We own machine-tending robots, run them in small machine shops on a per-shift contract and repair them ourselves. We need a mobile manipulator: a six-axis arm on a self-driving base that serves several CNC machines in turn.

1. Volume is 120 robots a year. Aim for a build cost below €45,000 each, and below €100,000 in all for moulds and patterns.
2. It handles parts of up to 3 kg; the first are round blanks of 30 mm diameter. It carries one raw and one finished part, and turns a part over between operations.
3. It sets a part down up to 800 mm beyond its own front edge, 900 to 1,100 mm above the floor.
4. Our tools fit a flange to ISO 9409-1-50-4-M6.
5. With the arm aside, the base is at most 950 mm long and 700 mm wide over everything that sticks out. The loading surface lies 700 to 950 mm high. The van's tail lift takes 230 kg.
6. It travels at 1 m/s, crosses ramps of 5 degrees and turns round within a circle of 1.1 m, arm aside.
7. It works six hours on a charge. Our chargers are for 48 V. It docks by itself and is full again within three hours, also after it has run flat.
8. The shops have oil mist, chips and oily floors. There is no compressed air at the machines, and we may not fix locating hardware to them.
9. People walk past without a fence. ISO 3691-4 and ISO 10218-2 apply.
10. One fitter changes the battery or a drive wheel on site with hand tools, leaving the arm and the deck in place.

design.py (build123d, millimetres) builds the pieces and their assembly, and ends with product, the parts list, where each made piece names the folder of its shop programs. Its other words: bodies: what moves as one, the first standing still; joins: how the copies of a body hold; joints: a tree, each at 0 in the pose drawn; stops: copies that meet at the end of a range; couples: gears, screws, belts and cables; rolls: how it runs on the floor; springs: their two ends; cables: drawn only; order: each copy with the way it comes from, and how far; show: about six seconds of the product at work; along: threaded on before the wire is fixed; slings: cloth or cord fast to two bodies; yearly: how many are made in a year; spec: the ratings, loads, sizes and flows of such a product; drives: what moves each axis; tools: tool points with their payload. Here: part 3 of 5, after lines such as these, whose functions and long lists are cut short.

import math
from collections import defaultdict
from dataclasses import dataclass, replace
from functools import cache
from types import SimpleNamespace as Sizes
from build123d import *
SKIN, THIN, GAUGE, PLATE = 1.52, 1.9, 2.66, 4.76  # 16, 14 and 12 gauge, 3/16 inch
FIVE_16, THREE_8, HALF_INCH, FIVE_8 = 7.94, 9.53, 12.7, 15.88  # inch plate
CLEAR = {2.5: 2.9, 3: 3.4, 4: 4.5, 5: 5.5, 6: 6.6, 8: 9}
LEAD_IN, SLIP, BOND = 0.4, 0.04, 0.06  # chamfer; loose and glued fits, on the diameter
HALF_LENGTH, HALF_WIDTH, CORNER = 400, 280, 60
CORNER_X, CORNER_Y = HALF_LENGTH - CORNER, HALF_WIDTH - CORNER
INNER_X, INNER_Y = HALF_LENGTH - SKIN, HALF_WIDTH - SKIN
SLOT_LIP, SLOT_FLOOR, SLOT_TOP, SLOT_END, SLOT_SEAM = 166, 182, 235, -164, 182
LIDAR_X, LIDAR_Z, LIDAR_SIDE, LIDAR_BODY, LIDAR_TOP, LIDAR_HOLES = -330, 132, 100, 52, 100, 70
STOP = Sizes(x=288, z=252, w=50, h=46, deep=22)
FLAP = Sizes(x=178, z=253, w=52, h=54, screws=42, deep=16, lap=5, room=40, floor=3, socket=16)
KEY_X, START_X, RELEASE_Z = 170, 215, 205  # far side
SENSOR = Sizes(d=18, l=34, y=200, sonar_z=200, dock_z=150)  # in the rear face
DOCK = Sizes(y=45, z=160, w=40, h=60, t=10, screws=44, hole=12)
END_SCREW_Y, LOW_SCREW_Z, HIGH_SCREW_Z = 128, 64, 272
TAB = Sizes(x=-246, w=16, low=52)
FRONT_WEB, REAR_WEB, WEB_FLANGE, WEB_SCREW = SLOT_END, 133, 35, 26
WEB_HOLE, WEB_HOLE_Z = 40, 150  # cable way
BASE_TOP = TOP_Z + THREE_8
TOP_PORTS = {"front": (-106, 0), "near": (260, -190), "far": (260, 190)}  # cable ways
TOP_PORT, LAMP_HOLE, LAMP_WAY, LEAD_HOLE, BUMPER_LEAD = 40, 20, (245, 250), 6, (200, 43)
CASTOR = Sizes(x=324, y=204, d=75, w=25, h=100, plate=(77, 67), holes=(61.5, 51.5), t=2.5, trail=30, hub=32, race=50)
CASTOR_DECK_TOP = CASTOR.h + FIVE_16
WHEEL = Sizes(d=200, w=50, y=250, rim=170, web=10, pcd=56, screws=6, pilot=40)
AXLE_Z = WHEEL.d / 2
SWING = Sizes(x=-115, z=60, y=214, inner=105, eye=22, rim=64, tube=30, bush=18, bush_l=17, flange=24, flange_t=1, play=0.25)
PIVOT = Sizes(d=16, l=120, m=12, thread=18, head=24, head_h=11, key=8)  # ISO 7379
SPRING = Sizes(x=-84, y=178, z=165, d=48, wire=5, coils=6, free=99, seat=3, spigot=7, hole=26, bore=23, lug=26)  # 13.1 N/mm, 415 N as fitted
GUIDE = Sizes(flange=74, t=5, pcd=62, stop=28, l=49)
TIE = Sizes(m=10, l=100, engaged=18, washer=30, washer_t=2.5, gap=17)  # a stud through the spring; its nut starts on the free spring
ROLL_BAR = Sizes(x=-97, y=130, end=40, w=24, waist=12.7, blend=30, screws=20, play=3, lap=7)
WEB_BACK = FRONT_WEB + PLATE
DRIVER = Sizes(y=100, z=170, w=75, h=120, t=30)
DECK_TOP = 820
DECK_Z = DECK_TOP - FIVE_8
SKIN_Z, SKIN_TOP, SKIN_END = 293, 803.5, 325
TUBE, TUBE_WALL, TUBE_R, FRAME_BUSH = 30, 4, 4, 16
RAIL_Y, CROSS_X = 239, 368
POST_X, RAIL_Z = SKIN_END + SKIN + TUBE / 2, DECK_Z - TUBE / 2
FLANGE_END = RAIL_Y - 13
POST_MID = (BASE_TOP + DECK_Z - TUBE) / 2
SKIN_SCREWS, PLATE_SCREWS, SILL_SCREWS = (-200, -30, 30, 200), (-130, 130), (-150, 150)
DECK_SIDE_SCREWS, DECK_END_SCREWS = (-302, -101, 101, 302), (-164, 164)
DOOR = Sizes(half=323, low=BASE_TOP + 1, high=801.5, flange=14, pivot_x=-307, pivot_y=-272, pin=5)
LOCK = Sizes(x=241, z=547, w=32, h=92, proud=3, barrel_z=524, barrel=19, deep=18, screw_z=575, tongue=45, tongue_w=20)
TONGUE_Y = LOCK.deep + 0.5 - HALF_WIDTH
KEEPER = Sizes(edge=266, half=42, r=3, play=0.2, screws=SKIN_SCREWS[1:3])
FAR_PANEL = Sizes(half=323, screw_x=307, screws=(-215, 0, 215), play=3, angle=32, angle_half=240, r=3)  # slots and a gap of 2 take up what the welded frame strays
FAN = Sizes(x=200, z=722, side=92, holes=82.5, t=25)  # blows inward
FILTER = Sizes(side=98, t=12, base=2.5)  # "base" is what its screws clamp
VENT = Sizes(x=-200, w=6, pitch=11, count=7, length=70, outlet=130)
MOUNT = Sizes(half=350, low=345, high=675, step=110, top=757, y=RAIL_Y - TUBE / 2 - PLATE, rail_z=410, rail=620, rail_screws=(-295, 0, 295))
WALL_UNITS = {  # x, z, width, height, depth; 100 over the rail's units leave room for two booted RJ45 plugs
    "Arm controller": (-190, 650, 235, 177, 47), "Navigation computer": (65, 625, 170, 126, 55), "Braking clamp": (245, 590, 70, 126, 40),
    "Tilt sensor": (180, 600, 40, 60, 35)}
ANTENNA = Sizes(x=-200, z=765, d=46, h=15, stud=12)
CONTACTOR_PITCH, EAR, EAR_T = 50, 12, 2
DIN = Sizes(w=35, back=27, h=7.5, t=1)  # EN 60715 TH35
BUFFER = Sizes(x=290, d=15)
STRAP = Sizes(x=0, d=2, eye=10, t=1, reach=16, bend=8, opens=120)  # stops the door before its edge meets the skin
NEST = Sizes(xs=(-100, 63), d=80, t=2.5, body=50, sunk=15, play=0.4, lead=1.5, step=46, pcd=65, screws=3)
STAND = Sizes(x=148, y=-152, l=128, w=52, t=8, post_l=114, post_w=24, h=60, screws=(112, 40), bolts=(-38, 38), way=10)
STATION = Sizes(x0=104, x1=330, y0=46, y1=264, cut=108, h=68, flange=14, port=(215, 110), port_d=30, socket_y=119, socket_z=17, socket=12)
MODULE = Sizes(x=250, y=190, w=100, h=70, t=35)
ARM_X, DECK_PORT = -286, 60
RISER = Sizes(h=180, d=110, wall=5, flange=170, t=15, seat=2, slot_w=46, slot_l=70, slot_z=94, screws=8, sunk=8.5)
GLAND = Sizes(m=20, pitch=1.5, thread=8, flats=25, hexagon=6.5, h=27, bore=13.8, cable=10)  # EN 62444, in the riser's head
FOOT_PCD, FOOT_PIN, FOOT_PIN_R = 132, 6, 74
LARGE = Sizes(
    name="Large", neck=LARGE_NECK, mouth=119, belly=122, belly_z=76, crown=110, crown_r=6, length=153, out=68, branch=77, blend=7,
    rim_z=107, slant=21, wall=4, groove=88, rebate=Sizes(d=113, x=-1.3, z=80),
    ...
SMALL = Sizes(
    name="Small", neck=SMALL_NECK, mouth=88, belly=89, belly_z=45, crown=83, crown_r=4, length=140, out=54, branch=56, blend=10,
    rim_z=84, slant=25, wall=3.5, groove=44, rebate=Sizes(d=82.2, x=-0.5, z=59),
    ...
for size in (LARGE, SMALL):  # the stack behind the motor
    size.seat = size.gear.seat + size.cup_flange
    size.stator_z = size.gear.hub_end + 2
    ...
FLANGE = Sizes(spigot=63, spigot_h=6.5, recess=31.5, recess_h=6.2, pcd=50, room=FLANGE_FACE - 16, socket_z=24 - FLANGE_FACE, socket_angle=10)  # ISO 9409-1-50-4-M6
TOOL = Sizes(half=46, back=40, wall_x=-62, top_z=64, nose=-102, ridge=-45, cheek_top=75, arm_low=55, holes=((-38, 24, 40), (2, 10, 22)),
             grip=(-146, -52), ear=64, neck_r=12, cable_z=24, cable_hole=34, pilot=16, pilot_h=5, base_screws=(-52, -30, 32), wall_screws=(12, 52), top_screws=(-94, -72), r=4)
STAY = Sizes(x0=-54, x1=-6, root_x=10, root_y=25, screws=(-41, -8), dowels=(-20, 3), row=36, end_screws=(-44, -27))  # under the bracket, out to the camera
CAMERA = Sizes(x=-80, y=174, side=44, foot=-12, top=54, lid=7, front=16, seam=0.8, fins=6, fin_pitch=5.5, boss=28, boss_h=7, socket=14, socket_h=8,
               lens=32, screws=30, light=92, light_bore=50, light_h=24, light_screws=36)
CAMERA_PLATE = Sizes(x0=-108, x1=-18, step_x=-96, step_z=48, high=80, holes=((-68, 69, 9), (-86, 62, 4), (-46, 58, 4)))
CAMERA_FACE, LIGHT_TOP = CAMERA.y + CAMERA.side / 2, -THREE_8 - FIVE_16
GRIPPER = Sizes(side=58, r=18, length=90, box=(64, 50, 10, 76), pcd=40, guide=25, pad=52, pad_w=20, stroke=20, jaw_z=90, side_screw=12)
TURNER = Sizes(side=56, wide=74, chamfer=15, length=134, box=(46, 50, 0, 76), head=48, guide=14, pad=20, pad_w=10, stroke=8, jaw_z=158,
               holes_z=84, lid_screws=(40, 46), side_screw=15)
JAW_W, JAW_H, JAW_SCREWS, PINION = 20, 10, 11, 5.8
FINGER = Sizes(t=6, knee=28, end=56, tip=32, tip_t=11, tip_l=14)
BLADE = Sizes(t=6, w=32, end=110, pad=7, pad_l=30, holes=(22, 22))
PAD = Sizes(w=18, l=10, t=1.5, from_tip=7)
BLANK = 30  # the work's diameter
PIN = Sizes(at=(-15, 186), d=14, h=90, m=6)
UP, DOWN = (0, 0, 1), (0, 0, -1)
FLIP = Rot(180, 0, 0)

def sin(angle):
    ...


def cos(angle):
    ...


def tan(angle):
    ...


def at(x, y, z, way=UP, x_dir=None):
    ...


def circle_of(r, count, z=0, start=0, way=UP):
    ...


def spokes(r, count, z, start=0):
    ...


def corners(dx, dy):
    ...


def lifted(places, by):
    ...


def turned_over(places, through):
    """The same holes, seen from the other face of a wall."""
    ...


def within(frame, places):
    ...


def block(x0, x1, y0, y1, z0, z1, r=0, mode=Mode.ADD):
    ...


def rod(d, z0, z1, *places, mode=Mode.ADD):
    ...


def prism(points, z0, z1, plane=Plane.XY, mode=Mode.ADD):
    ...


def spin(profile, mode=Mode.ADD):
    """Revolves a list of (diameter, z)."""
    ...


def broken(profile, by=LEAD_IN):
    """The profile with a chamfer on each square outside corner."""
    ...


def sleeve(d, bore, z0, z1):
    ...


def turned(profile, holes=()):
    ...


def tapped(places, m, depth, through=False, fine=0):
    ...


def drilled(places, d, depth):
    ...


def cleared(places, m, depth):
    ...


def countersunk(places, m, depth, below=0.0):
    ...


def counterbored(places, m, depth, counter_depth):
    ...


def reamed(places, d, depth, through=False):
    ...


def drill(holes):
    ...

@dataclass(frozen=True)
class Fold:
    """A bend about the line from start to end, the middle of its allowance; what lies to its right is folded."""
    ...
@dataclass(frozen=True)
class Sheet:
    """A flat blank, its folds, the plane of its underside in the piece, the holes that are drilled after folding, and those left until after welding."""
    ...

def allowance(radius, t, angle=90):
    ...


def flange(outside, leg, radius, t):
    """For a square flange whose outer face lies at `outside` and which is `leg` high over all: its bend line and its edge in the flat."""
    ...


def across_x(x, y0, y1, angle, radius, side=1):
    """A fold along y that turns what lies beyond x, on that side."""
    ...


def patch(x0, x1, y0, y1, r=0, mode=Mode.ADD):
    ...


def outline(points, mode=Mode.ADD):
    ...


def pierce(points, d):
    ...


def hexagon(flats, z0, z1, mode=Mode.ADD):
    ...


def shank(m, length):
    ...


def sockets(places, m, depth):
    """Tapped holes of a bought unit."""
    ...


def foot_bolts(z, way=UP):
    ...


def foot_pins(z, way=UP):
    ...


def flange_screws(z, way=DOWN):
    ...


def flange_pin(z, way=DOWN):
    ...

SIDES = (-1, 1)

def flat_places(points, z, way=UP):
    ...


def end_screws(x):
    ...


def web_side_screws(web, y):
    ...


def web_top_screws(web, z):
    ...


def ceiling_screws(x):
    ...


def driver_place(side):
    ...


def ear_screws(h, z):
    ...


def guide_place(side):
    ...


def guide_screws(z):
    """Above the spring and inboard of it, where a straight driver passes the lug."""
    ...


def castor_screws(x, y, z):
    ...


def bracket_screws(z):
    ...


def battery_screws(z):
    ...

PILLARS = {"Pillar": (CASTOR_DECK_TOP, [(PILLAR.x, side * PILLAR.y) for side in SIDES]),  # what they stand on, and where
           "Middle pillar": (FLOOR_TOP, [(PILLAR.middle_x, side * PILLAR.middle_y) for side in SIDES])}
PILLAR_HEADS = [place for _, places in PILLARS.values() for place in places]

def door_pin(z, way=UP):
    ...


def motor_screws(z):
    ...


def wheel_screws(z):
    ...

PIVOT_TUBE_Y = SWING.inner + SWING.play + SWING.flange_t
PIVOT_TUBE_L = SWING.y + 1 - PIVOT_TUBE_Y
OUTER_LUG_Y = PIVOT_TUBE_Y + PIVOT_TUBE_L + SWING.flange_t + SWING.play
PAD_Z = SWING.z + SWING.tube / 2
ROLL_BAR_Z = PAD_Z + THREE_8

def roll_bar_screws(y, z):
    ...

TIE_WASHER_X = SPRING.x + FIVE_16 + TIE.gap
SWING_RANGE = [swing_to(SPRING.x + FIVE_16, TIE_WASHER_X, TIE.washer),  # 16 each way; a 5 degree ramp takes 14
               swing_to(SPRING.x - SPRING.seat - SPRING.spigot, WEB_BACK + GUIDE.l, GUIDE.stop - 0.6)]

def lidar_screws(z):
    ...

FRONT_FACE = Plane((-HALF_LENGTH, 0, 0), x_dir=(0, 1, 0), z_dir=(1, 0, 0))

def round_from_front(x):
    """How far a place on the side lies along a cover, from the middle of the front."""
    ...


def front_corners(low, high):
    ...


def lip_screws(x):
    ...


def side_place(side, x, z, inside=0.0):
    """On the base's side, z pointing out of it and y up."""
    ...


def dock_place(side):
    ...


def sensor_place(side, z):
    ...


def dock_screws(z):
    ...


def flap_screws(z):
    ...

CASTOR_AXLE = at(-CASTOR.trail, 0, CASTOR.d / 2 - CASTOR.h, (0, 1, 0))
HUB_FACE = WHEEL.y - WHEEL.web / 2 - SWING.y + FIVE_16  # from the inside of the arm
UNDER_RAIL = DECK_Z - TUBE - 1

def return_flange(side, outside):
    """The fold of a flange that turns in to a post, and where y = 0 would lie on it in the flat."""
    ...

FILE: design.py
def flange_cuts(side, zero):
    patch(side * (zero - RAIL_Y - TUBE / 2 - 1), side * zero, UNDER_RAIL, DECK_TOP, mode=Mode.SUBTRACT)
    pierce([(side * (zero - RAIL_Y), POST_MID + z) for z in SKIN_SCREWS], CLEAR[4] + 0.5)


def skin_sheet():
    flanges = [return_flange(side, round_from_front(-SKIN_END)) for side in SIDES]
    zero = flanges[0][1]
    with BuildSketch() as blank:
        patch(FLANGE_END - zero, zero - FLANGE_END, SKIN_Z, SKIN_TOP)
        for side in SIDES:
            flange_cuts(side, zero)
    return Sheet(blank.sketch, SKIN, FRONT_FACE, [fold for fold, _ in flanges] + front_corners(SKIN_Z, SKIN_TOP), base=(0, POST_MID))


def fan_screws(z):
    return flat_places(corners(FAN.holes, FAN.holes), z)


def far_panel_screws():
    return [side_place(1, side * FAR_PANEL.screw_x, POST_MID + z) for side in SIDES for z in FAR_PANEL.screws]


def panel_angle_sheet():
    """Held by a skin's screws on the far side, and takes those of the far panel; z = 0 is its middle"""
    p = FAR_PANEL
    line, edge = flange(INNER_Y, p.angle, p.r, GAUGE)
    with BuildSketch() as blank:
        patch(FLANGE_END, edge, -p.angle_half, p.angle_half, 5)
        pierce([(RAIL_Y, z) for z in SKIN_SCREWS], CLEAR[4] + 0.5)
    return Sheet(blank.sketch, GAUGE, Plane((SKIN_END, 0, 0), x_dir=(0, 1, 0), z_dir=(-1, 0, 0)), [across_x(line, -p.angle_half, p.angle_half, 90, p.r)],
                 tapped([at(p.screw_x, INNER_Y, z, (0, 1, 0)) for z in p.screws], 4, GAUGE, True), (RAIL_Y, 0))

def far_panel_sheet():
    with BuildSketch() as blank:
        patch(-FAR_PANEL.half, FAR_PANEL.half, SKIN_Z, SKIN_TOP, 2)
        with Locations(*[(p.position.X, p.position.Z) for p in far_panel_screws()]):
            SlotOverall(CLEAR[4] + 2 * FAR_PANEL.play, CLEAR[4], mode=Mode.SUBTRACT)
        with Locations((FAN.x, FAN.z), (VENT.x, SKIN_Z + VENT.outlet)), GridLocations(VENT.pitch, 0, VENT.count, 1):
            SlotOverall(VENT.length, VENT.w, 90, mode=Mode.SUBTRACT)
        pierce(within(Pos(FAN.x, FAN.z), fan_screws(0)), CLEAR[4])
        pierce([(ANTENNA.x, ANTENNA.z)], ANTENNA.stud + 0.3)
    return Sheet(blank.sketch, SKIN, Plane((0, HALF_WIDTH, 0), x_dir=(1, 0, 0), z_dir=(0, -1, 0)), base=(0, POST_MID))


def pan(points, depth, lips=None):
    """Draws the flat of a pan on an outline that runs counter-clockwise, and gives its folds; `lips` turn outward at its rim."""
    setback, bend = 2 * SKIN, allowance(SKIN, SKIN)
    points = [Vector(p) for p in points]
    ways = [(b - a).normalized() for a, b in zip(points, points[1:] + points[:1])]
    turns = [tan(a.get_angle(b) / 2) for a, b in zip(ways[-1:] + ways, ways)]
    inner = [p + (way * turn - way.cross(Vector(UP))) * setback for p, way, turn in zip(points, ways, turns)]
    outline([(p.X, p.Y) for p in inner])
    walls, rims = [], []
    for k, (a, b, way) in enumerate(zip(inner, inner[1:] + inner[:1], ways)):
        def spot(along, out):
            return tuple(a + way * along + way.cross(Vector(UP)) * out)[:2]

        length, lip = (b - a).length, (lips or {}).get(k, 0)
        rim = bend + depth - (2 if lip else 1) * setback
        wing = [SKIN * turn - 0.25 for turn in (turns[k], turns[(k + 1) % len(turns)])]
        edge = rim + bend + lip - SKIN if lip else rim
        outline([spot(0, 0), spot(length, 0), spot(length, bend + 0.5), spot(length + wing[1], bend + 0.5), spot(length + wing[1], edge),
                 spot(-wing[0], edge), spot(-wing[0], bend + 0.5), spot(0, bend + 0.5)])
        walls.append(Fold(spot(0, bend / 2), spot(length, bend / 2), 90, SKIN))
        if lip:
            rims.append(Fold(spot(-wing[0], rim + bend / 2), spot(length + wing[1], rim + bend / 2), -90, SKIN))
    return rims + walls


LOCK_PLACE = side_place(-1, LOCK.x, LOCK.barrel_z)
STRAP_ENDS = at(STRAP.x, DOOR.pivot_y, DOOR.high - SKIN, DOWN), at(STRAP.x, -RAIL_Y, DECK_Z - TUBE, DOWN)


def door_sheet():
    with BuildSketch() as blank:
        folds = pan([(-DOOR.half, DOOR.low), (DOOR.half, DOOR.low), (DOOR.half, DOOR.high), (-DOOR.half, DOOR.high)], DOOR.flange)
        pierce([(-LOCK.x, LOCK.barrel_z)], LOCK.barrel + 0.3)
        pierce([(-LOCK.x, LOCK.screw_z)], 6.3)
    return Sheet(blank.sketch, SKIN, Plane((0, -HALF_WIDTH, 0), x_dir=(-1, 0, 0), z_dir=(0, 1, 0)), folds,
                 drilled(door_pin(DOOR.low, DOWN) + door_pin(DOOR.high), DOOR.pin + 0.2, SKIN) + drilled(turned_over(STRAP_ENDS[:1], SKIN), 4, SKIN), (0, LOCK.z))


LOCK_SQUARE, LOCK_SQUARE_L, LOCK_END = 8, 4.4, -HALF_WIDTH - TONGUE_Y


def make_lock_body():
    with BuildPart() as body:
        with BuildSketch():
            with Locations((0, LOCK.z - LOCK.barrel_z)):
                SlotOverall(LOCK.h, LOCK.w, 90)
        extrude(amount=LOCK.proud)
        chamfer(body.edges().group_by(Axis.Z)[-1], 1)
        with BuildSketch(Plane.XY.offset(LOCK.proud)):
            with Locations((0, LOCK.screw_z - LOCK.barrel_z - 8)):
                SlotOverall(36, 20, 90)
        extrude(amount=-1.5, mode=Mode.SUBTRACT)
        rod(LOCK.barrel, LOCK_END + 0.2, 0)
        rod(6, -4, 0, Pos(0, LOCK.screw_z - LOCK.barrel_z))
        spin([(0, LOCK_END), (14.2, LOCK_END), (14.2, 0.8), (18.2, 0.8), (18.2, LOCK.proud), (0, LOCK.proud)], Mode.SUBTRACT)
    return body.part


def make_lock_plug():
    with BuildPart() as plug:
        spin([(0, LOCK_END), (14, LOCK_END), (14, 1), (18, 1), (18, LOCK.proud), (0, LOCK.proud)])
        block(-LOCK_SQUARE / 2, LOCK_SQUARE / 2, -LOCK_SQUARE / 2, LOCK_SQUARE / 2, LOCK_END - LOCK_SQUARE_L, LOCK_END, 0.5)
        block(-1, 1, -4.5, 4.5, -4, LOCK.proud, mode=Mode.SUBTRACT)
        sockets([at(0, 0, LOCK_END - LOCK_SQUARE_L, DOWN)], 5, 11)
    return plug.part


def tongue_sheet():
    with BuildSketch() as blank:
        patch(-LOCK.tongue_w / 2, LOCK.tongue, -LOCK.tongue_w / 2, LOCK.tongue_w / 2, 5)
        Rectangle(LOCK_SQUARE + 0.1, LOCK_SQUARE + 0.1, mode=Mode.SUBTRACT)
    return Sheet(blank.sketch, PLATE, Plane.XY.offset(LOCK_END - PLATE), base=(LOCK.tongue / 2, 0))


def keeper_sheet():
    """The angle that the tongue turns behind; its slots set the door against the buffer"""
    low, high = POST_MID - KEEPER.half, POST_MID + KEEPER.half
    line, edge = flange(KEEPER.play + GAUGE - TONGUE_Y, SKIN_END - KEEPER.edge, KEEPER.r, GAUGE)
    with BuildSketch() as blank:
        patch(FLANGE_END, edge, low, high, 5)
        with Locations(*[(RAIL_Y, POST_MID + z) for z in KEEPER.screws]):
            SlotOverall(CLEAR[4] + 3, CLEAR[4], mode=Mode.SUBTRACT)
    return Sheet(blank.sketch, GAUGE, Plane((SKIN_END, 0, 0), x_dir=(0, -1, 0), z_dir=(-1, 0, 0)), [across_x(line, low, high, 90, KEEPER.r)], base=(RAIL_Y, POST_MID))


def strap_length():
    door, frame = (end.position - Vector(DOOR.pivot_x, DOOR.pivot_y) for end in STRAP_ENDS)
    return (door.rotate(Axis.Z, -STRAP.opens) - frame).length


def make_door_strap():
    """A wire rope between two eyes; it hangs in a loop while the door is shut."""
    s, eyes = STRAP, [end.position - Vector(0, 0, STRAP.t / 2) for end in STRAP_ENDS]
    knees = [eye + Vector(s.reach, 0, -s.d) for eye in eyes]
    low = (knees[0].Z + knees[1].Z + (knees[1].Y - knees[0].Y) + 2 * s.reach - 2 * s.bend - strap_length()) / 2
    starts = [knee - Vector(s.reach - s.eye / 2 - 1, 0, 0) for knee in knees]
    with BuildPart() as strap:
        with BuildLine() as way:
            FilletPolyline(starts[0], knees[0], *[(knee.X, knee.Y, low) for knee in knees], knees[1], starts[1], radius=s.bend)
        with BuildSketch(Plane(starts[0], z_dir=(1, 0, 0))):
            Circle(s.d / 2)
        sweep(path=way.line)
        for eye in eyes:
            block(eye.X + s.eye / 2 - 1, eye.X + s.eye / 2 + 2, eye.Y - s.d, eye.Y + s.d, eye.Z + s.t / 2, eye.Z - 2 * s.d)
        rod(s.eye, 0, s.t, *STRAP_ENDS)
        rod(CLEAR[4], 0, s.t, *STRAP_ENDS, mode=Mode.SUBTRACT)
    return strap.part


def make_stud():
    return turned([(0, 0), (4, 0), (4, 7.5), (3.1, 8), (0, 8)])


def make_buffer():
    height = INNER_Y - RAIL_Y - TUBE / 2
    return turned([*shank(4, 8), (4, 0), (BUFFER.d, 0), (BUFFER.d, height - 2), (BUFFER.d - 4, height), (0, height)])


def make_fan():
    half = FAN.side / 2
    with BuildPart() as fan:
        block(-half, half, -half, half, -FAN.t, 0, 5)
        rod(FAN.side - 4, -FAN.t, 0, mode=Mode.SUBTRACT)
        rod(37, -FAN.t, -1)
        with Locations((0, 0, 1.5 - FAN.t)), PolarLocations(half / 2, 4, 20):
            Box(half - 2, 4, 3)  # struts
        with Locations((0, 0, -14)), PolarLocations(29, 7):
            Box(24, 22, 1.5, rotation=(40, 0, 0))  # blades
        for d in range(20, FAN.side, 16):  # finger guard
            spin(sleeve(d + 3, d, -FAN.t - 3, -FAN.t - 1.5))
        with Locations((0, 0, -FAN.t - 0.8)), PolarLocations(half / 2 + 4, 4, 45):
            Box(half + 8, 2, 1.8)
        sockets(fan_screws(0), 4, 8)
    return fan.part


def make_fan_filter():
    """Its grille snaps off, so that the mat behind it can be changed; z = 0 is the panel's outer face."""
    half = FILTER.side / 2
    with BuildPart() as guard:
        block(-half, half, -half, half, 0, FILTER.t, 5)
        with Locations((0, 0, FILTER.t)), GridLocations(0, 8, 1, 9):
            Box(66, 4, 8, mode=Mode.SUBTRACT)
        drill(counterbored(fan_screws(FILTER.t), 4, FILTER.t, FILTER.t - FILTER.base))
    return guard.part


def make_antenna():
    with BuildPart() as antenna:
        rod(ANTENNA.d, 0, ANTENNA.h)
        fillet(antenna.edges().group_by(Axis.Z)[-1], 6)
        rod(ANTENNA.stud, -10, 0)
    return antenna.part


def on_mount(x, z, out=0.0):
    return at(x, MOUNT.y - out, z, (0, -1, 0), (1, 0, 0))


def mount_screws():
    return [on_mount(side * POST_X, POST_MID + z) for side in SIDES for z in PLATE_SCREWS]


def din_screws(z):
    return flat_places([(x, 0) for x in MOUNT.rail_screws], z)


def mounting_plate_sheet():
    with BuildSketch() as blank:
        patch(-MOUNT.half, MOUNT.half, MOUNT.low, MOUNT.high, 5)
        patch(-MOUNT.half, MOUNT.step, MOUNT.low, MOUNT.top, 5)  # the step leaves the fan free
        pierce([(p.position.X, p.position.Z) for p in mount_screws()], CLEAR[4] + 0.5)
    places = within(on_mount(0, MOUNT.rail_z), din_screws(0)) + [p for x, z, _, h, _ in WALL_UNITS.values() for p in within(on_mount(x, z), ear_screws(h, 0))]
    return Sheet(blank.sketch, PLATE, Plane((0, MOUNT.y + PLATE, 0), x_dir=(1, 0, 0), z_dir=(0, -1, 0)), holes=tapped(places, 4, PLATE, True), base=(0, POST_MID))


def make_din_rail():
    back, lip, t, h = DIN.back / 2, DIN.w / 2, DIN.t, DIN.h
    half = [(back, 0), (back, h - t), (lip, h - t), (lip, h), (back - t, h), (back - t, t)]
    with BuildPart() as rail:
        prism(half + [(-y, z) for y, z in half[::-1]], -MOUNT.rail / 2, MOUNT.rail / 2, Plane.YZ)
        drill(cleared(din_screws(t), 4, t))
    return rail.part


def make_rail_unit(w, h, depth):
    """A case with terminal steps, whose foot clips over the rail's lips; z = 0 is the mounting plate."""
    lip, face = DIN.w / 2, DIN.h + depth
    half = [(lip, DIN.h), (lip, DIN.h - DIN.t), (lip - 0.5, DIN.h - DIN.t), (lip, 4), (h / 2, 4), (h / 2, face - 16), (h / 2 - 12, face - 16), (h / 2 - 12, face)]
    with BuildPart() as unit:
        prism(half + [(-y, z) for y, z in half[::-1]], -w / 2, w / 2, Plane.YZ)
        with Locations((0, 0, face - 16)), GridLocations(10, h - 12, max(int(w / 10) - 1, 1), 2):
            Cylinder(2.5, 8, mode=Mode.SUBTRACT)  # terminal screws
    return unit.part


# ================================================================== deck and what stands on it
def deck_screws(z):
    sides = [(x, side * RAIL_Y) for side in SIDES for x in DECK_SIDE_SCREWS]
    return flat_places(sides + [(side * CROSS_X, y) for side in SIDES for y in DECK_END_SCREWS], z)


def riser_screws(z):
    return circle_of(FOOT_PCD / 2, RISER.screws, z)


def nest_screws(z):
    return circle_of(NEST.pcd / 2, NEST.screws, z, 90)


def stand_screws(z):
    return flat_places(corners(*STAND.screws), z)


def stand_bolts(z):
    return flat_places([(x, 0) for x in STAND.bolts], z, DOWN)


def station_screws(z):
    s, out = STATION, STATION.flange - 5
    along_x, along_y = (s.x0 + 25, s.x1 - 25), (s.y0 + 20, s.y1 - s.cut - 20)
    return flat_places([(x, s.y0 - out) for x in along_x] + [(s.x0 - out, y) for y in along_y] + [(s.x1 + out, y) for y in (s.y0 + 20, s.y1 - 60)], z)


DECK_CHAMFER, DECK_SUNK = 1, 7
RISER_PLACE, STAND_PLACE, MODULE_PLACE = Pos(ARM_X, 0, DECK_TOP), Pos(STAND.x, STAND.y, DECK_TOP), Pos(MODULE.x, MODULE.y, DECK_TOP)
NEST_PLACES = [Pos(x, 0, DECK_TOP) for x in NEST.xs]
DECK_PORTS = [(ARM_X, 0, DECK_PORT), (*STATION.port, STATION.port_d), *[(x, 0, NEST.body + 0.2) for x in NEST.xs]]


def deck_holes():
    return (counterbored(deck_screws(DECK_TOP), 6, FIVE_8, DECK_SUNK) + tapped(within(RISER_PLACE, riser_screws(0)), 8, FIVE_8, True)
            + tapped([p for place in NEST_PLACES for p in within(place, nest_screws(0))], 3, 7)
            + tapped(within(STAND_PLACE, stand_screws(0)), 5, FIVE_8, True) + drilled(turned_over(within(STAND_PLACE, stand_bolts(0)), 0) + [STAND_PLACE], 12, FIVE_8)
            + tapped(station_screws(DECK_TOP) + within(MODULE_PLACE, ear_screws(MODULE.h, 0)), 4, 9)
            + reamed(door_pin(DECK_Z, DOWN), DOOR.pin - 0.02, 10))


def deck_plan():
    with BuildSketch() as plan:
        RectangleRounded(2 * HALF_LENGTH, 2 * HALF_WIDTH, CORNER)
        for x, y, d in DECK_PORTS:
            pierce([(x, y)], d)
    return plan.sketch


def make_deck():
    with BuildPart() as deck:
        extrude(Pos(0, 0, DECK_Z) * deck_plan(), FIVE_8)
        chamfer(deck.faces().sort_by(Axis.Z)[-1].outer_wire().edges(), DECK_CHAMFER)
        chamfer(deck.faces().sort_by(Axis.Z)[0].outer_wire().edges(), LEAD_IN)
        drill(deck_holes())
    return deck.part


def nest_profile():
    n, bore = NEST, BLANK + NEST.play
    return broken([(0, -n.sunk), (n.body, -n.sunk), (n.body, 0), (n.d, 0), (n.d, n.t), (n.step, n.t), (n.step, -3),
                   (bore + 2 * n.lead, -3), (bore, -3 - 2 * n.lead), (bore, 2 - n.sunk), (0, 2 - n.sunk)])


def nest_holes():
    return countersunk(nest_screws(NEST.t), 3, NEST.t)


def stand_holes():
    return cleared(stand_screws(STAND.t), 5, STAND.t) + counterbored(stand_bolts(0), 6, STAND.h, STAND.t) + drilled([at(0, 0, 0, DOWN)], STAND.way, STAND.h)


def stand_plans():
    return RectangleRounded(STAND.l, STAND.w, 3), RectangleRounded(STAND.post_l, STAND.post_w, 3)


def make_stand():
    foot, post = stand_plans()
    with BuildPart() as stand:
        extrude(foot, STAND.t)
        extrude(post, STAND.h)
        drill(stand_holes())
    return stand.part


STATION_SOCKET = at(STATION.x0, STATION.socket_y, DECK_TOP + STATION.socket_z, (-1, 0, 0))


def make_station_socket():
    with BuildPart() as socket_body:
        hexagon(14, 0, 4)
        spin([(0, -9), (STATION.socket, -9), (STATION.socket, 13), (9, 13), (9, 5), (0, 5)])
    return socket_body.part


def station_sheet():
    s = STATION
    with BuildSketch() as blank:
        folds = pan([(s.x0, -s.y0), (s.x0, s.cut - s.y1), (s.x0 + s.cut, -s.y1), (s.x1, -s.y1), (s.x1, -s.y0)], s.h, dict.fromkeys((0, 3, 4), s.flange))
    holes = cleared(station_screws(DECK_TOP + SKIN), 4, SKIN) + drilled([STATION_SOCKET], STATION.socket + 0.2, SKIN)
    return Sheet(blank.sketch, SKIN, Plane((0, 0, DECK_TOP + s.h), x_dir=(1, 0, 0), z_dir=DOWN), folds, holes, (MODULE.x, -MODULE.y))


def gland_hole():
    return tapped([at(0, 0, 0, DOWN)], GLAND.m, RISER.t - RISER.seat, True, GLAND.pitch)


def riser_flange_profile(head):
    """z = 0 is its outer face; the tube sits in a recess. With the foot on it, the head is closed but for the gland's hole."""
    r, seat, bore = RISER, RISER.d + 0.3, gland_hole()[0].d if head else RISER.d - 20
    return broken([(bore, 0), (r.flange, 0), (r.flange, r.t), (seat, r.t), (seat, r.t - r.seat), (bore, r.t - r.seat)], 0.6)


RISER_HEAD = Pos(0, 0, RISER.h) * FLIP


def riser_flange_holes(head):
    if not head:
        return counterbored(riser_screws(RISER.t), 8, RISER.t, RISER.sunk)
    return (tapped(foot_bolts(0, DOWN), 8, RISER.t, True) + cleared(circle_of(FOOT_PCD / 2, 4, 0, 0, DOWN), 8, RISER.t)
            + reamed(within(RISER_HEAD.inverse(), foot_pins(RISER.h)), FOOT_PIN - 0.02, FOOT_PIN) + gland_hole())


RISER_TUBE = sleeve(RISER.d, RISER.d - 2 * RISER.wall, RISER.t - RISER.seat, RISER.h - RISER.t + RISER.seat)


def riser_slot():
    with BuildSketch(Plane.YZ) as slot:
        with Locations((0, RISER.slot_z)):
            SlotOverall(RISER.slot_l, RISER.slot_w, 90)
    return slot.sketch


def make_riser_tube():
    with BuildPart() as tube:
        spin(RISER_TUBE)
        extrude(riser_slot(), -RISER.d, mode=Mode.SUBTRACT)
    return tube.part


# ================================================================== grippers; z runs from the mounting end to the jaws, which slide along y
def jaw_guide(g):
    block(-12.2, 12.2, -g.guide, g.guide, g.jaw_z - 9.2, g.jaw_z - 2.8, mode=Mode.SUBTRACT)
    block(-10.2, 10.2, -g.guide, g.guide, g.jaw_z - 3, g.jaw_z, mode=Mode.SUBTRACT)


def jaw_screws(g, out=0.0):
    return [at(side * JAW_SCREWS / 2, g.pad + out, g.jaw_z + JAW_H / 2, (0, 1, 0)) for side in SIDES]


def make_jaw(g):
    """Its rack lies in the guide, beside the other jaw's."""
    with BuildPart() as jaw:
        block(3, 12, g.stroke - g.guide, g.guide, g.jaw_z - 9, g.jaw_z - 3)
        block(3, 10, g.guide - 7, g.guide, g.jaw_z - 3, g.jaw_z + JAW_H)
        block(3, 10, g.guide - 7, g.pad, g.jaw_z + 0.2, g.jaw_z + JAW_H)
        block(-JAW_W / 2, JAW_W / 2, g.pad - g.pad_w, g.pad, g.jaw_z + 0.2, g.jaw_z + JAW_H)
        sockets(jaw_screws(g), 3, 7)
    return jaw.part


def make_pinion(g):
    return turned(sleeve(PINION, 0, g.jaw_z - 9, g.jaw_z - 3))


def gripper_screws(z):
    return circle_of(GRIPPER.pcd / 2, 4, z, 45, DOWN)


def make_gripper():
    g, (reach, width, z0, z1) = GRIPPER, GRIPPER.box
    with BuildPart() as body:
        block(-g.side / 2, g.side / 2, -g.side / 2, g.side / 2, 0, g.length, g.r)
        block(0, reach, -width / 2, width / 2, z0, z1, 3)
        jaw_guide(g)
        sockets(gripper_screws(0), 5, 10)
        sockets(spokes(g.side / 2, 4, g.side_screw)[1:], 4.5, 1.5)  # wells of the lid's screws
    return body.part


TURNER_PLACE = at(STAND.x - 60, STAND.y, DECK_TOP + STAND.h + TURNER.side / 2, (1, 0, 0), UP)
TURNER_BOLTS = within(TURNER_PLACE.inverse() * STAND_PLACE, stand_bolts(STAND.h))


def make_turner():
    g, (reach, width, z0, z1) = TURNER, TURNER.box
    with BuildPart() as body:
        with BuildSketch() as section:
            Rectangle(g.side, g.wide)
            chamfer(section.vertices(), g.chamfer)
        extrude(amount=g.length)
        block(0, reach, -width / 2, width / 2, z0, z1, 2)
        rod(10, -16, 0, Pos(reach - 9, 0))  # service socket
        rod(30.2, g.length - 20.2, g.length, mode=Mode.SUBTRACT)
        sockets(TURNER_BOLTS, 6, 11)
        bevels = [at(x, y, g.holes_z, (math.copysign(1, x), math.copysign(1, y), 0)) for x, y in corners(g.side - g.chamfer, g.wide - g.chamfer)]
        sockets(bevels, 7, 5)  # wells of the gear case's screws
        sockets(flat_places(corners(*g.lid_screws), 0, DOWN) + [at(0, side * g.wide / 2, g.side_screw, (0, side, 0)) for side in SIDES], 4.5, 1.5)  # and of the lid's
    return body.part


def make_turner_head():
    g = TURNER
    with BuildPart() as head:
        spin([(0, g.length - 20), (30, g.length - 20), (30, g.length + 0.2), (g.head, g.length + 0.2), (g.head, g.jaw_z), (0, g.jaw_z)])
        jaw_guide(g)
    return head.part


@dataclass(frozen=True)
class Plate:
    """A milled plate: its plan, its thickness, the plane of its underside, and its holes."""
    plan: Sketch
    t: float
    plane: Plane
    holes: tuple = ()


def milled(plate):
    with BuildPart() as piece:
        extrude(plate.plane * plate.plan, plate.t, dir=plate.plane.z_dir)
        drill(plate.holes)
    return piece.part


def rounded(points):
    """An outline from (x, y) or (x, y, radius of that corner)."""
    with BuildSketch() as plan:
        outline([p[:2] for p in points])
        for x, y, r in (p for p in points if len(p) == 3):
            fillet(plan.vertices().sort_by_distance((x, y, 0))[0], r)
    return plan.sketch


def finger_plate():
    f, g = FINGER, GRIPPER
    root, out = g.jaw_z + JAW_H, g.pad + f.t
    plan = rounded([(g.pad, g.jaw_z + 0.5), (out, g.jaw_z + 0.5), (out, root + f.knee, 3), (f.tip + f.tip_t, root + f.end - f.tip_l, 8), (f.tip + f.tip_t, root + f.end, 2),
                    (f.tip, root + f.end, 1), (f.tip, root + f.end - f.tip_l, 3), (g.pad, root + f.knee - 6, 8)])
    return Plate(plan, JAW_W, Plane.YZ.offset(-JAW_W / 2), cleared(jaw_screws(g, f.t), 3, f.t))


def blade_plate():
    b, g = BLADE, TURNER
    end, out = g.jaw_z + b.end, g.pad + b.t
    plan = rounded([(g.pad, g.jaw_z + 0.5), (out, g.jaw_z + 0.5), (out, end, 1), (out - b.pad, end, 1), (out - b.pad, end - b.pad_l, 2), (g.pad, end - b.pad_l - 8, 8)])
    for_inserts = [at(side * b.holes[0] / 2, out, end - b.holes[1], (0, 1, 0)) for side in SIDES]
    return Plate(plan, b.w, Plane.YZ.offset(-b.w / 2), cleared(jaw_screws(g, b.t), 3, b.t) + tapped(for_inserts, 4, b.pad, True))


FINGER_PAD = at(0, FINGER.tip, GRIPPER.jaw_z + JAW_H + FINGER.end - PAD.from_tip, (0, -1, 0), (1, 0, 0))
BLADE_PAD = at(0, TURNER.pad + BLADE.t - BLADE.pad, TURNER.jaw_z + BLADE.end - PAD.from_tip, (0, -1, 0), (1, 0, 0))


def pad_sheet():
    with BuildSketch() as blank:
        RectangleRounded(PAD.w, PAD.l, 1)
    return Sheet(blank.sketch, PAD.t, Plane.XY)


# ================================================================== wrist tooling
TOOL_FRONT = TOOL.wall_x - THREE_8
GRIPPER_PLACE = at(*TOOL.grip, TOOL.top_z, DOWN, (1, 0, 0))
CHEEK_SCREWS = {"base": [(x, -THREE_8 / 2) for x in TOOL.base_screws], "wall": [(TOOL.wall_x - THREE_8 / 2, z) for z in TOOL.wall_screws],
                "top": [(x, (TOOL.top_z + TOOL.cheek_top) / 2) for x in TOOL.top_screws]}


def cheek_screws(into, y, sides=SIDES):
    return [at(x, side * y, z, (0, side, 0)) for side in sides for name in into for x, z in CHEEK_SCREWS[name]]


def stay_screws(z):
    return flat_places([(x, STAY.row) for x in STAY.screws], z, DOWN)


def stay_dowels(z, way):
    return flat_places([(x, STAY.row) for x in STAY.dowels], z, way)


def tool_base_plate():
    plan = rounded([(TOOL.wall_x, -TOOL.half), (TOOL.back, -TOOL.half), (TOOL.back, TOOL.half), (TOOL.wall_x, TOOL.half)])
    holes = cleared(flange_screws(0, UP), 6, THREE_8) + reamed(flange_pin(0, UP), 5.98, THREE_8, True) + tapped(cheek_screws(["base"], TOOL.half), 4, 9)
    holes += tapped(turned_over(stay_screws(0), 0), 5, THREE_8, True) + reamed(stay_dowels(0, UP), 2.98, THREE_8, True)
    return Plate(plan, THREE_8, Plane.XY.offset(-THREE_8), holes + reamed([Pos()], TOOL.pilot, THREE_8, True))


def tool_pilot_profile():
    """Centres the tool in the recess of ISO 9409-1-50-4-M6"""
    shank_d, d = TOOL.pilot + 0.05, FLANGE.recess - 0.03
    return broken([(0, 0.5 - THREE_8), (shank_d, 0.5 - THREE_8), (shank_d, 0), (d, 0), (d, TOOL.pilot_h), (0, TOOL.pilot_h)])


def tool_wall_plate():
    with BuildSketch() as plan:
        patch(-TOOL.half, TOOL.half, -THREE_8, TOOL.top_z)
        pierce([(0, TOOL.cable_z)], TOOL.cable_hole)
    return Plate(plan.sketch, THREE_8, Plane.YZ.offset(TOOL_FRONT), tapped(cheek_screws(["wall"], TOOL.half), 4, 9))


def cheek_plate():
    t = TOOL
    with BuildSketch() as plan:
        add(rounded([(t.back, -THREE_8), (t.back, 0, 2), (t.ridge, t.cheek_top, 5), (t.nose, t.cheek_top, 2), (t.nose, t.top_z, 2),
                     (TOOL_FRONT, t.arm_low + 5, t.r), (TOOL_FRONT, -THREE_8)]))
        for x, z, d in t.holes:
            pierce([(x, z)], d)
    return Plate(plan.sketch, FIVE_16, Plane.XZ, cleared(cheek_screws(CHEEK_SCREWS, FIVE_16, [-1]), 4, FIVE_16))


def tool_top_plate():
    t, (x, y) = TOOL, TOOL.grip
    right, back = x + t.ear / 2, y + t.ear / 2
    with BuildSketch() as plan:
        add(rounded([(t.wall_x, t.half), (t.nose, t.half), (t.nose, back, t.neck_r), (x, back), (x, y), (right, y), (right, -t.half, t.r), (t.wall_x, -t.half)]))
        with Locations(t.grip):
            Circle(t.ear / 2)
    holes = counterbored(within(GRIPPER_PLACE, gripper_screws(-FIVE_8)), 5, FIVE_8, 6) + tapped(cheek_screws(["top"], t.half), 4, 9)
    return Plate(plan.sketch, FIVE_8, Plane.XY.offset(t.top_z), holes)


def camera_plate_screws(y):
    return [at(x, y, LIGHT_TOP + FIVE_16 / 2, (0, 1, 0)) for x in STAY.end_screws]


def camera_screws(y):
    return [at(CAMERA.x + dx, y, TOOL.cable_z + dz, (0, 1, 0)) for dx, dz in corners(CAMERA.screws, CAMERA.screws)]


def light_screws(z):
    """Two in the camera plate's edge, and one in the stay."""
    c, y = CAMERA, CAMERA_FACE + FIVE_16 / 2
    return flat_places([(c.x + side * c.side / 2, y) for side in SIDES] + [(c.x + c.light_screws, c.y)], z, DOWN)


def camera_plate():
    p, back = CAMERA_PLATE, CAMERA_FACE + FIVE_16
    with BuildSketch() as plan:
        add(rounded([(p.x0, LIGHT_TOP), (p.x1, LIGHT_TOP), (p.x1, p.high, 3), (p.step_x, p.high, 3), (p.step_x, p.step_z, TOOL.r), (p.x0, p.step_z, 3)]))
    holes = cleared(camera_plate_screws(back), 4, FIVE_16) + cleared(camera_screws(back), 3, FIVE_16) + tapped(light_screws(LIGHT_TOP)[:2], 3, 10)
    holes += [hole for x, z, d in p.holes for hole in drilled([at(x, back, z, (0, 1, 0))], d, FIVE_16)]
    return Plate(plan.sketch, FIVE_16, Plane.XZ.offset(-back), holes)


def stay_plate():
    s = STAY
    plan = rounded([(s.x0, s.root_y, 3), (s.root_x, s.root_y, 3), (s.root_x, TOOL.half + FIVE_16, 20), (s.x1, CAMERA_FACE, 3), (s.x0, CAMERA_FACE)])
    holes = (cleared(turned_over(stay_screws(LIGHT_TOP), FIVE_16), 5, FIVE_16) + reamed(stay_dowels(-THREE_8, UP), 3.03, FIVE_16, True) + cleared([at(*PIN.at, -THREE_8)], PIN.m, FIVE_16)
             + tapped(turned_over(light_screws(LIGHT_TOP)[2:], FIVE_16), 3, FIVE_16, True) + tapped(camera_plate_screws(CAMERA_FACE), 4, 9))
    return Plate(plan, FIVE_16, Plane.XY.offset(LIGHT_TOP), holes)


CAMERA_SOCKET = at(CAMERA.x, CAMERA.y - CAMERA.side / 2, TOOL.cable_z, (0, -1, 0))


def make_camera():
    """A finned case between the lens mount and a screwed lid, with the socket on a round boss."""
    c, half = CAMERA, CAMERA.side / 2
    low, high, glass = c.foot + c.front, c.top - c.lid, LIGHT_TOP - c.light_h / 2
    with BuildPart() as camera:
        for inset, z0, z1 in ((0, c.foot, low - c.seam), (c.seam, low - c.seam, low), (0, low, high), (c.seam, high, high + c.seam), (0, high + c.seam, c.top)):
            block(c.x - half + inset, c.x + half - inset, c.y - half + inset, c.y + half - inset, z0, z1, 4 - inset)
        chamfer(camera.edges().group_by(Axis.Z)[-1], 1)
        with Locations(*[(c.x + side * half, c.y, (low + high) / 2) for side in SIDES]), GridLocations(0, c.fin_pitch, 1, c.fins):
            Box(4, c.fin_pitch / 2, high - low - 6, mode=Mode.SUBTRACT)
        add(CAMERA_SOCKET * turned(broken([(0, 0), (c.boss, 0), (c.boss, c.boss_h), (c.socket, c.boss_h), (c.socket, c.boss_h + c.socket_h), (0, c.boss_h + c.socket_h)], 1)))
        add(Pos(c.x, c.y) * turned([(0, glass + 2), (c.lens - 6, glass + 2), (c.lens - 4, glass), (c.lens, glass), (c.lens, c.foot - 4), (c.lens - 4, c.foot - 2), (c.lens - 4, c.foot), (0, c.foot)]))
        sockets(within(Pos(c.x, c.y), flat_places(corners(c.side - 10, c.side - 10), c.top)), 4.5, 1.5)  # wells of the lid's screws
        sockets(camera_screws(CAMERA_FACE), 3, 6)
    return camera.part


def make_ring_light():
    c, low = CAMERA, LIGHT_TOP - CAMERA.light_h
    with BuildPart() as light:
        add(Pos(c.x, c.y) * turned(broken([(c.light_bore, LIGHT_TOP), (c.light, LIGHT_TOP), (c.light, low), (c.light - 6, low), (c.light - 6, low + 2), (c.light_bore, low + 2)], 0.6)))
        drill(cleared(light_screws(low + 2), 3, c.light_h - 2))
    return light.part


def pin_profile():
    """A datum that is touched on a station when the arm is taught."""
    return broken(sleeve(PIN.d, 0, 0, PIN.h), 0.8)


def pin_holes():
    return tapped([at(0, 0, 0, DOWN)], PIN.m, 12)


# ================================================================== where every copy goes, and in which order
PLACES, BODIES, PIECES = defaultdict(list), {"base": []}, {}
JOINS, JOINTS, DRIVES, COUPLES, STOPS, CABLES = [], [], [], [], [], []
STANDARDS = {"Cap screw": "ISO4762", "Button screw": "ISO7380", "Sunk screw": "ISO10642", "Set screw": "ISO4026"}
HIGH_TENSILE = {f"Cap screw M{m}x{length}" for g in (LARGE.gear, SMALL.gear) for m, length in ((g.m, g.screw), (g.out_m, g.out_screw), (g.in_m, g.in_screw))}
GROMMETS = {  # hole, bore, panel, flange and its thickness
    "Port grommet": (TOP_PORT, 34, THREE_8, 45, 2), "Web grommet": (WEB_HOLE, 32, PLATE, 45, 2), "Lamp grommet": (LAMP_HOLE, 15, FIVE_16, 23, 2),
    "Lead grommet": (LEAD_HOLE, 4, SKIN, 9, 1.5), "Station grommet": (STATION.port_d, 24, FIVE_8, 36, 2), "Arm grommet": (DECK_PORT, 24, FIVE_8, 68, 2)}


def xyz(thing):
    return [round(v, 3) + 0.0 for v in (thing.position if isinstance(thing, Location) else thing)]


def way_of(place, sign=1):
    return [round(sign * v, 6) + 0.0 for v in place.z_axis.direction]


def fit(name, places=Pos(), body="base"):
    """Enters copies of a piece, and gives their names."""
    names = []
    for place in places if isinstance(places, list) else [places]:
        PLACES[name].append(place)
        names.append(f"{name}-{len(PLACES[name])}")
    BODIES.setdefault(body, []).extend(names)
    return names


def join(these, to, how):
    JOINS.extend([a, b, how] for a in these for b in to)
    return these


def put(names, way=UP, travel=60):
    return [{"put": names, "from": list(way), "travel": travel}]


def led_in(names, *path):
    return [{"put": names, "path": [list(move) for move in path]}]


def first(names):
    return [{"put": names}]


def aside(name, steps, way=UP, travel=60):
    """Builds a group on the bench, then puts it in."""
    return [{"group": name, "steps": steps}, *put([f"@{name}"], way, travel)]


def screws(kind, m, length, places, body="base", travel=0, then=None):
    """One step for the screws that point the same way; `then` leads a screw out from under what overhangs it. All go in with medium threadlocker."""
    name = f"{kind} M{m}x{length}"
    PIECES[name] = {"bought": f"{STANDARDS[kind]} M{m}x{length}", "finish": "stainless steel"}
    if name in HIGH_TENSILE:
        PIECES[name] = {"bought": f"{STANDARDS[kind]} M{m}x{length} 12.9", "finish": "blackened steel"}
    travel = travel or length + 2
    if then:
        return [step for p in places for step in led_in(fit(name, p, body), way_of(p, travel), xyz(then(p)))]
    ways = defaultdict(list)
    for place in places:
        ways[tuple(way_of(place))] += fit(name, place, body)
    return [step for way, names in ways.items() for step in put(names, way, travel)]


def dowels(d, length, places, into, body="base"):
    """Pressed into a piece; each place lies in the piece's face, with half of the dowel behind it."""
    PIECES[f"Dowel {d}x{length}"] = {"bought": f"ISO2338 {d}x{length}"}
    return put(join(fit(f"Dowel {d}x{length}", lifted(places, -length / 2), body), into, "press"), way_of(places[0]), length)


def grommets(name, places, body="base"):
    return put(fit(name, places, body), way_of(places[0]), GROMMETS[name][2] + 6)


def joint(name, kind, on, moves, place, span=None, **more):
    JOINTS.append({"name": name, "type": kind, "on": on, "moves": moves, "at": xyz(place), "axis": way_of(place), **({"range": span} if span else {}), **more})


def drive(name, by, rated, peak, speed, brake=True):
    DRIVES.append({"joint": name, "by": by, "rated": rated, "peak": peak, "speed": speed, "brake": brake})


# ------------------------------------------------------------------ base
def upright(side, y, t):
    """For a plate on Plane.XZ, whose inner face lies at y on that side."""
    return Pos(0, side * y + t * (side > 0))

def chassis_steps():
    floor, webs = fit("Floor plate"), fit("Front bulkhead") + fit("Rear bulkhead")
    decks = fit("Front castor deck") + fit("Rear castor deck")
    tabs = fit("Cover tab", [side_place(side, TAB.x, 0, SKIN) for side in SIDES])
    pillars, middle = (fit(name, flat_places(places, z)) for name, (z, places) in PILLARS.items())
    inner = fit("Inner pivot lug", [upright(side, SWING.inner - FIVE_8, FIVE_8) for side in SIDES])
    outer = fit("Outer pivot lug", [upright(side, OUTER_LUG_Y, FIVE_16) for side in SIDES])
    join(webs + decks + middle + inner, floor, "weld")  # MIG, stitched
    join(inner + outer, webs[:1], "weld")  # all round, on a mandrel through their holes
    join(decks[:1], webs[:1] + tabs, "weld")
    join(decks[1:], webs[1:] + pillars, "weld")
    front = aside("front bulkhead", first(webs[:1]) + put(inner + outer, (1, 0, 0), 80), UP, 100)
    steps = first(floor) + front + put(webs[1:], UP, 100) + put(decks[:1], (-1, 0, 0), 250) + put(decks[1:], (1, 0, 0), 280) + put(tabs, DOWN, 80)
    steps += put(pillars + middle, UP, 20)
    steps += put(join(fit("Lidar apron"), webs[:1], "weld"), (-1, 0, 0))
    lamp_ways = flat_places(corners(2 * LAMP_WAY[0], 2 * LAMP_WAY[1]), CASTOR_DECK_TOP)
    return steps + grommets("Web grommet", [at(FRONT_WEB, 0, WEB_HOLE_Z, (-1, 0, 0))]) + grommets("Lamp grommet", lamp_ways)


def castor_steps():
    steps = []
    for k, (x, y) in enumerate(corners(2 * CASTOR.x, 2 * CASTOR.y), 1):
        place = Pos(x, y, CASTOR.h)
        parts = fit("Castor plate", place) + fit("Castor fork", place, f"castor fork {k}") + fit("Castor wheel", place, f"castor wheel {k}")
        joint(f"castor swivel {k}", "hinge", "base", f"castor fork {k}", place)
        joint(f"castor roll {k}", "hinge", f"castor fork {k}", f"castor wheel {k}", place * CASTOR_AXLE)
        steps += put(parts, DOWN, 100) + screws("Cap screw", 8, 10, castor_screws(x, y, CASTOR.h - CASTOR.t), travel=110)
    return steps


HANDS = {"left": -1, "right": 1}


def motor_place(side):
    return at(0, side * (SWING.y - FIVE_16), AXLE_Z, (0, side, 0), (-1, 0, 0))


def on_pivot(side, y, way=1):
    return at(SWING.x, side * y, SWING.z, (0, side * way, 0))


def on_spring(side, x, way=1):
    return at(x, side * SPRING.y, SPRING.z, (way, 0, 0), (0, side, 0))


def drive_unit_steps(hand, side):
    """On the bench the tie's nut draws the spring down to its fitted length, so the unit goes in, and its pivot screw after it, without load.
    Then the nut is backed off by the gap. For service it is run down again, and the unit comes out sideways with the side cover and its screws off."""
    body, name, place, out, ahead = f"{hand} swing", f"{hand} wheel", motor_place(side), (0, side, 0), (-1, 0, 0)
    steps = led_in(fit("Wheel driver", driver_place(side)), (40, 0, 0), (0, 0, 200))
    steps += screws("Cap screw", 4, 6, within(driver_place(side), ear_screws(DRIVER.h, EAR_T)), travel=45, then=lambda _: (0, 0, 200))
    arm = fit("Swing arm", upright(side, SWING.y - FIVE_16, FIVE_16), body)
    tube, lug = join(fit("Pivot tube", on_pivot(side, PIVOT_TUBE_Y), body), arm, "weld"), join(fit("Spring lug", on_spring(side, SPRING.x), body), arm, "weld")  # MIG
    bushes = join(fit("Pivot bush", [on_pivot(side, PIVOT_TUBE_Y, -1), on_pivot(side, PIVOT_TUBE_Y + PIVOT_TUBE_L)], body), tube, "press")
    pad = join(fit("Bar pad", Pos(ROLL_BAR.x, side * ROLL_BAR.y, PAD_Z), body), tube, "weld")  # MIG, in a jig
    unit = first(arm) + put(tube + lug, (0, -side, 0), 20) + put(pad, UP, 20) + put(bushes[:1], (0, -side, 0), 20) + put(bushes[1:], out, 20)
    motor, wheel = fit("Gearmotor case", place, body) + fit("Gearmotor hub", place, name), place * Pos(0, 0, HUB_FACE + WHEEL.web / 2)
    unit += put(motor, (0, -side, 0)) + screws("Cap screw", 6, 16, within(place, motor_screws(FIVE_16)), body)
    unit += put(fit("Drive wheel", wheel, name), out) + screws("Cap screw", 6, 20, within(wheel, wheel_screws(WHEEL.web / 2)), name)
    seat, guide = fit("Spring seat", on_spring(side, SPRING.x, -1), body), fit("Spring guide", guide_place(side))
    tie = join(fit("Spring tie", on_spring(side, WEB_BACK + GUIDE.l - TIE.engaged + TIE.l)), guide, "glue")  # screwed in with high-strength threadlocker
    washer, nut = fit("Tie washer", on_spring(side, TIE_WASHER_X)), fit("Lock nut M10", on_spring(side, TIE_WASHER_X + TIE.washer_t))
    unit += put(seat, ahead) + put(fit("Suspension spring", on_spring(side, WEB_BACK + GUIDE.t)), ahead)
    unit += aside(f"{hand} spring guide", first(guide) + put(tie, (1, 0, 0), 25), ahead, 135) + put(washer, (1, 0, 0), 35) + put(nut, (1, 0, 0), 35)
    steps += [{"group": f"{hand} drive unit", "steps": unit}] + led_in([f"@{hand} drive unit"], (31, 0, 55), (0, side * 300, 0))
    steps += put(fit("Pivot screw", on_pivot(side, SWING.inner)), out, PIVOT.l + PIVOT.thread + 2)
    steps += screws("Cap screw", 6, 10, within(guide_place(side), guide_screws(GUIDE.t)), travel=45, then=lambda _: (0, 0, 200))
    # A level floor holds the arm at 0; the wheel drops below the castors in a dip or at the foot of a ramp.
    joint(body, "hinge", "base", body, at(SWING.x, side * (SWING.inner + OUTER_LUG_Y) / 2, SWING.z, (0, -1, 0)), SWING_RANGE)
    STOPS.extend({"joint": body, "at": end, "between": pair} for end, pair in zip(SWING_RANGE, (lug + washer, seat + guide)))
    joint(name, "hinge", body, name, at(0, side * WHEEL.y, AXLE_Z, (0, 1, 0)))
    drive(name, motor, 23, 60, 688)  # 1.2 m/s
    return steps


def roll_bar_steps():
    place = Pos(ROLL_BAR.x, 0, ROLL_BAR_Z)
    steps = put(fit("Roll bar", place, "left swing"), UP, 220)
    for hand, side in HANDS.items():
        steps += screws("Cap screw", 8, 25, within(place, roll_bar_screws(side * ROLL_BAR.y, HALF_INCH)), f"{hand} swing", 220)
    return steps


def lamp_steps(cover, quarters):
    steps = []
    for k in quarters:
        inward = (-cos(45 + 90 * k), -sin(45 + 90 * k), 0)
        place = Pos(math.copysign(CORNER_X, -inward[0]), math.copysign(CORNER_Y, -inward[1])) * Rot(0, 0, 90 * k)
        lens = join(fit("Corner lens", place), cover, "glue")
        steps += put(lens, inward, 100) + put(join(fit("LED strip", place), lens, "glue"), inward, 100)
    return steps


def lidar_steps():
    place = Pos(LIDAR_X, 0, LIDAR_Z)
    lidar = first(fit("Lidar bracket")) + put(fit("Lidar", place) + fit("Lidar lamp", place)) + screws("Cap screw", 5, 8, within(place, lidar_screws(-THIN)))
    return aside("lidar", lidar) + screws("Button screw", 4, 8, bracket_screws(CASTOR_DECK_TOP + THIN))


def front_steps():
    cover = fit("Front cover")
    brow = join(fit("Front brow"), cover, "weld")  # TIG, ground flush
    ceiling = join(fit("Slot ceiling"), brow, "weld")  # TIG, stitched
    parts = first(cover) + put(brow, UP, 20) + put(ceiling, UP, 80) + put(join(fit("Lidar hood"), ceiling, "weld"), UP, 80)
    parts += put(join(fit("Slot end", [Pos(SLOT_END - SKIN / 2, 0) * Rot(0, 0, turn) for turn in (0, 180)]), cover, "weld"), (-1, 0, 0), 260)  # TIG, ground flush
    parts += put(fit("Lip strip"), (1, 0, 0), 20) + screws("Button screw", 3, 6, lip_screws(-HALF_LENGTH))
    parts += put(join(fit("Slot floor"), cover, "glue"), (1, 0, 0), 260) + lamp_steps(cover, (1, 2))
    parts += grommets("Lead grommet", [side_place(-1, -BUMPER_LEAD[0], BUMPER_LEAD[1])]) + put(join(fit("Front bumper", Rot(0, 0, 180)), cover, "glue"), (-1, 0, 0), 280)
    steps = aside("front", parts, (-1, 0, 0), 280) + screws("Button screw", 4, 6, ceiling_screws(FRONT_WEB - THIN), travel=260)
    return steps + screws("Button screw", 4, 6, end_screws(-HALF_LENGTH) + [side_place(side, TAB.x, LOW_SCREW_Z) for side in SIDES])


def top_plate_steps():
    parts = first(fit("Top plate")) + grommets("Port grommet", flat_places(TOP_PORTS.values(), BASE_TOP))
    return (aside("top", parts) + screws("Cap screw", 5, 16, web_top_screws(FRONT_WEB, BASE_TOP) + web_top_screws(REAR_WEB, BASE_TOP))
            + screws("Cap screw", 8, 20, flat_places(PILLAR_HEADS, BASE_TOP)))


def operator_steps(name, moving, place, body):
    parts = fit(f"{name} body", place) + fit(f"{name} {moving}", place, body)
    return put(parts, way_of(place)) + put(fit(f"{name} contacts", place * Pos(0, 0, -SKIN)), way_of(place, -1))


def panel_steps(name, place):
    """A unit that its own nut holds in a hole of a cover."""
    return put(fit(name, place), way_of(place), 40) + put(fit(f"{name} nut", turned_over([place], SKIN)), way_of(place, -1), 40)


def side_steps(side):
    name, inward = "near" if side < 0 else "far", (0, -side, 0)
    cover, place = fit(f"{name.title()} cover"), side_place(side, STOP.x, STOP.z)
    parts = first(cover) + put(join(fit("Stop cup", place), cover, "weld"), inward)  # TIG
    parts += put(join(fit("Wheel cover", side_place(side, 0, 0)), cover, "glue"), inward) + lamp_steps(cover, [3 if side < 0 else 0])
    button = place * Pos(0, 0, -STOP.deep)
    parts += operator_steps("Stop button", "head", button, f"{name} stop") + panel_steps("Sonar", sensor_place(side, SENSOR.sonar_z))
    joint(f"{name} stop", "slide", "base", f"{name} stop", button, [-5, 0])
    if side < 0:
        place = side_place(side, FLAP.x, FLAP.z)
        box = join(fit("Socket box", place), cover, "glue")
        floor = place * Pos(0, 0, FLAP.floor - FLAP.deep - SKIN)
        parts += put(box, inward) + put(join(fit("Insert M3", within(place, flap_screws(-SKIN))), box, "press"), way_of(place), 10)  # knurled, and set hot
        parts += put(fit("Charge socket", floor), way_of(place)) + put(fit("Charge socket nut", floor * Pos(0, 0, -FLAP.floor) * FLIP), inward)
        parts += put(fit("Flap", place), way_of(place)) + screws("Button screw", 3, 6, within(place, flap_screws(0)))
    else:
        key = side_place(side, KEY_X, STOP.z)
        parts += operator_steps("Key switch", "key", key, "key") + panel_steps("Dock sensor", sensor_place(side, SENSOR.dock_z))
        joint("key", "hinge", "base", "key", key, [-90, 0])
        for body, z in (("start", STOP.z), ("release", RELEASE_Z)):
            parts += operator_steps(f"{body.title()} button", "cap", side_place(side, START_X, z), body)
            joint(body, "slide", "base", body, side_place(side, START_X, z), [-4, 0])
    parts += put(fit("Dock contact", dock_place(side)), (1, 0, 0)) + screws("Button screw", 3, 12, within(dock_place(side), dock_screws(DOCK.t - 3)))
    parts += put(fit("Nut M3", turned_over(within(dock_place(side), dock_screws(0)), SKIN)), (-1, 0, 0), 10) + grommets("Lead grommet", [side_place(side, *BUMPER_LEAD)])
    parts += put(join(fit(f"{name.title()} bumper"), cover, "glue"), (1, side, 0))
    places = web_side_screws(FRONT_WEB, side * HALF_WIDTH) + web_side_screws(REAR_WEB, side * HALF_WIDTH) + [end_screws(HALF_LENGTH)[side > 0]]
    return aside(f"{name} side", parts, (0, side, 0), 300) + screws("Button screw", 4, 6, places)


def base_steps():
    """Each cover comes off by itself, with its bumper and lights; the battery slides out sideways, under the top plate."""
    battery = led_in(fit("Battery", Pos(0, 0, CASTOR_DECK_TOP)), (0, 0, 4), (0, -460, 0)) + screws("Cap screw", 6, 10, battery_screws(CASTOR_DECK_TOP + 3))
    drives = [step for hand, side in HANDS.items() for step in drive_unit_steps(hand, side)]
    return chassis_steps() + castor_steps() + drives + roll_bar_steps() + battery + lidar_steps() + top_plate_steps() + front_steps() + side_steps(-1) + side_steps(1)
